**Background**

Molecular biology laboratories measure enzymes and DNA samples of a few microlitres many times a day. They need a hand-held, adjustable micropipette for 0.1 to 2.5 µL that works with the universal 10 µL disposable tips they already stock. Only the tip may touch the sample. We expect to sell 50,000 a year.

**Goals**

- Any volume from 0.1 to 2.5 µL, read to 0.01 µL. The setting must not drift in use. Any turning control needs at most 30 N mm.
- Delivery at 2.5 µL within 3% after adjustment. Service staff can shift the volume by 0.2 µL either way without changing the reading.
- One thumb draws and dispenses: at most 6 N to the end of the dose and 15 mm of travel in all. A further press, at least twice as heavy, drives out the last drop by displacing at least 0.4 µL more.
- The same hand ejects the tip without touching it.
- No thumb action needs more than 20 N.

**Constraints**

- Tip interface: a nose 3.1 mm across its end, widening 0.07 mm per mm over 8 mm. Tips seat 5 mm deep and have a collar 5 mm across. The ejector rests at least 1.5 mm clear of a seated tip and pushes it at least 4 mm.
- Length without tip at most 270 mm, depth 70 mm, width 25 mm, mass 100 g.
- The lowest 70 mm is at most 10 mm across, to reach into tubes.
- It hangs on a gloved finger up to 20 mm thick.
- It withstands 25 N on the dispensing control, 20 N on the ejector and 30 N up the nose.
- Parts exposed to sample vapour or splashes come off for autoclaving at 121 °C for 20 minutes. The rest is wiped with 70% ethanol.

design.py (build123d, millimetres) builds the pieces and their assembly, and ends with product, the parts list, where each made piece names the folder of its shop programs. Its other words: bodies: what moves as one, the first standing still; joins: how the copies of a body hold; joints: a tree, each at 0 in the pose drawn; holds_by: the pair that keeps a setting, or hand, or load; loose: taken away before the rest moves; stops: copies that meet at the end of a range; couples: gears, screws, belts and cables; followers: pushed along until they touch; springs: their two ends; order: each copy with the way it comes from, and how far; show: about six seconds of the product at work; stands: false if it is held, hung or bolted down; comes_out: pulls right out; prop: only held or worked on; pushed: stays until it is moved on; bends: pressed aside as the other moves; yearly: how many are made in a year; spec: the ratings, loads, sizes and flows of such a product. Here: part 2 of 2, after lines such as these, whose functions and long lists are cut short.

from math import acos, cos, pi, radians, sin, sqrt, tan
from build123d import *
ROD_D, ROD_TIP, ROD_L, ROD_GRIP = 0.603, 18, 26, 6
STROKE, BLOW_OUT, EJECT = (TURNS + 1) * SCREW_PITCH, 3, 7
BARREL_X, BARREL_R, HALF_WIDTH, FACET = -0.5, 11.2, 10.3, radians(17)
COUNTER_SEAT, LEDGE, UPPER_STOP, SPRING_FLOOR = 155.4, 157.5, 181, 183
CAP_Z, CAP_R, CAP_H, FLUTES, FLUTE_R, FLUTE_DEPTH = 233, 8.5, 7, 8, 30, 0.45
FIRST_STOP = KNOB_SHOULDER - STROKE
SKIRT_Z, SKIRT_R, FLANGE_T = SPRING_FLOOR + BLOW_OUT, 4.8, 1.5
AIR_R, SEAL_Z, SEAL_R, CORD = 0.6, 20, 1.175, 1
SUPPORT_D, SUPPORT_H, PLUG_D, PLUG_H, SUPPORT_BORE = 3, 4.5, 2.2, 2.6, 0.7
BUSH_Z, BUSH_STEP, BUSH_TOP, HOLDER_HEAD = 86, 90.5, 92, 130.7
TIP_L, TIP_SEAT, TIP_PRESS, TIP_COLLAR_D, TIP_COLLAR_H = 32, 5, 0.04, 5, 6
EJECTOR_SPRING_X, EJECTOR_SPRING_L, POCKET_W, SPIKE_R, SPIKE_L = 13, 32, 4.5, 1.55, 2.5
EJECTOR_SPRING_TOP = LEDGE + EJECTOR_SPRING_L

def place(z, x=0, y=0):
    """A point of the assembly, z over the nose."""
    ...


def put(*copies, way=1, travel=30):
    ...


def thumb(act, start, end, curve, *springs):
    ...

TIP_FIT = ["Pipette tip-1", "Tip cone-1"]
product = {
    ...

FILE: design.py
    "springs": [
        {"copy": "Return spring-1", "from": ["handle", place(BUSH_TOP)], "to": ["volume", place(HOLDER_HEAD)]},
        {"copy": "Blow-out spring-1", "from": ["handle", place(SPRING_FLOOR)], "to": ["blow-out", place(FIRST_STOP - FLANGE_T)]},
        {"copy": "Seal spring-1", "from": ["handle", place(SEAL_Z + CORD + SUPPORT_H)], "to": ["handle", place(BUSH_Z)]},
        {"copy": "Ejector spring-1", "from": ["handle", place(LEDGE, EJECTOR_SPRING_X)], "to": ["ejector", place(EJECTOR_SPRING_TOP, EJECTOR_SPRING_X)]}],
    "order": [
        {"group": "counter", "steps": [
            {"put": ["Counter frame-1"]}, put("Pinion pin-1"), put("Digit ring-2"), put("Carry pinion-2"), put("Digit ring-1"),
            put("Carry pinion-1"), put("Drive ring-1"), put("Click spring-1")]},
        {"group": "screw", "steps": [{"put": ["Spindle-1"]}, put("Volume nut-1", travel=45)]},
        {"group": "piston", "steps": [{"put": ["Piston rod-1"]}, put("Piston holder-1")]},  # it is moulded over the rod, not put on
        {"group": "lower end", "steps": [
            {"put": ["Tip cone-1"]}, *[put(copy, travel=105) for copy in ("O-ring-1", "Seal support-1", "Seal spring-1", "Bush-1", "Return spring-1")],
            put("@piston", travel=120)]},
        {"group": "pusher", "steps": [{"put": ["Ejector pusher-1"]}, {"put": ["Ejector spring-1"], "path": [[0, 0, -SPIKE_L - 0.5], [-10, 0, 0]]}]},
        {"group": "adjuster", "steps": [{"put": ["Calibration nut-1"]}, put("Friction ring-1", way=-1, travel=5)]},
        {"put": ["Handle-1"]},
        put("@screw", way=-1, travel=120),
        put("@counter", way=-1, travel=60),
        {"put": ["Lens-1"], "from": [0, -1, 0], "travel": 10},
        put("@lower end", way=-1, travel=40),
        put("Shim-1"), put("Blow-out spring-1", travel=40), put("Stop sleeve-1", travel=40), put("@adjuster"),
        put("Knob-1"), put("Locknut-1"), put("Cap-1", travel=10),
        put("@pusher", travel=140),
        put("Ejector sleeve-1", way=-1, travel=120),
        put("Pipette tip-1", way=-1, travel=10)],
    "show": [
        {"move": {"plunger": STROKE}, "seconds": 0.8},
        {"move": {"plunger": 0}, "seconds": 0.9},
        {"move": {"plunger": STROKE + BLOW_OUT}, "seconds": 0.9},
        {"move": {"plunger": 0}, "seconds": 0.6},
        {"move": {"ejector": EJECT}, "seconds": 1.2, "steady": True},
        {"move": {"ejector": 0}, "seconds": 0.4},
        {"move": {"volume": 720}, "seconds": 2}],
    "spec": {
        "size": [59, 2 * HALF_WIDTH, CAP_Z + CAP_H],
        "mates": [["Tip cone-1", "tip cone 10"]],
        "wetted": ["Tip cone-1", "O-ring-1", "Piston rod-1"],  # by vapour and splashes only: the sample stays in the tip
        "meets": ["water", "ethanol", "autoclave"],  # only the sleeve, the cone and what it holds are autoclaved
        "loads": [{"joint": "plunger", "newtons": 25}, {"joint": "ejector", "newtons": 20}, {"on": "Tip cone-1", "newtons": 30, "way": [0, 0, 1], "at": place(0)}],
        "flows": [{"of": "air", "bar": 0.05, "in": place(0.5), "out": place(ROD_TIP - 1), "bore": 0.9}],
        "acts": [
            {"act": "volume dial", "joint": "volume", "from": 0, "to": 72, "grip": "Cap-1", "at": place(CAP_Z + 2, CAP_R - FLUTE_DEPTH), "hold": "Handle-1",
             "by": [["Click spring-1", "Drive ring-1"], ["Spindle-1", "Volume nut-1"]], "source": "worked",
             "curve": [[0, 4], [2, 19], [7, 8], [29, 8], [34, -4], [36, 4], [38, 19], [43, 8], [65, 8], [70, -4], [72, 4]]},
            # In use a rack holds the tip and the hand moves the handle
            {"act": "tip on", "joint": "tip", "from": TIP_SEAT, "to": 0, "grip": "Pipette tip-1", "at": place(2, y=TIP_COLLAR_D / 2), "hold": "Handle-1",
             "by": [TIP_FIT], "curve": [[TIP_SEAT, 0], [0.6, 0], [0, 12]], "source": "worked"},
            thumb("plunger first stop", 0, STROKE, [[0, 3.3], [STROKE, 4.7]]),
            thumb("draw up", STROKE, 0, [[STROKE, -4.1], [0, -2.7]]),
            thumb("plunger blow-out", STROKE, STROKE + BLOW_OUT, [[STROKE, 4.7], [STROKE + 0.1, 13], [STROKE + BLOW_OUT, 16.5]], "Blow-out spring-1"),
            {"act": "tip eject", "joint": "ejector", "from": 0, "to": EJECT, "grip": "Ejector pusher-1", "at": place(211, 17), "hold": "Handle-1",
             "by": ["Ejector spring-1", TIP_FIT], "curve": [[0, 2.2], [2, 2.9], [2.1, 11], [2.6, 3.1], [EJECT, 4.7]], "source": "worked"}]},
}
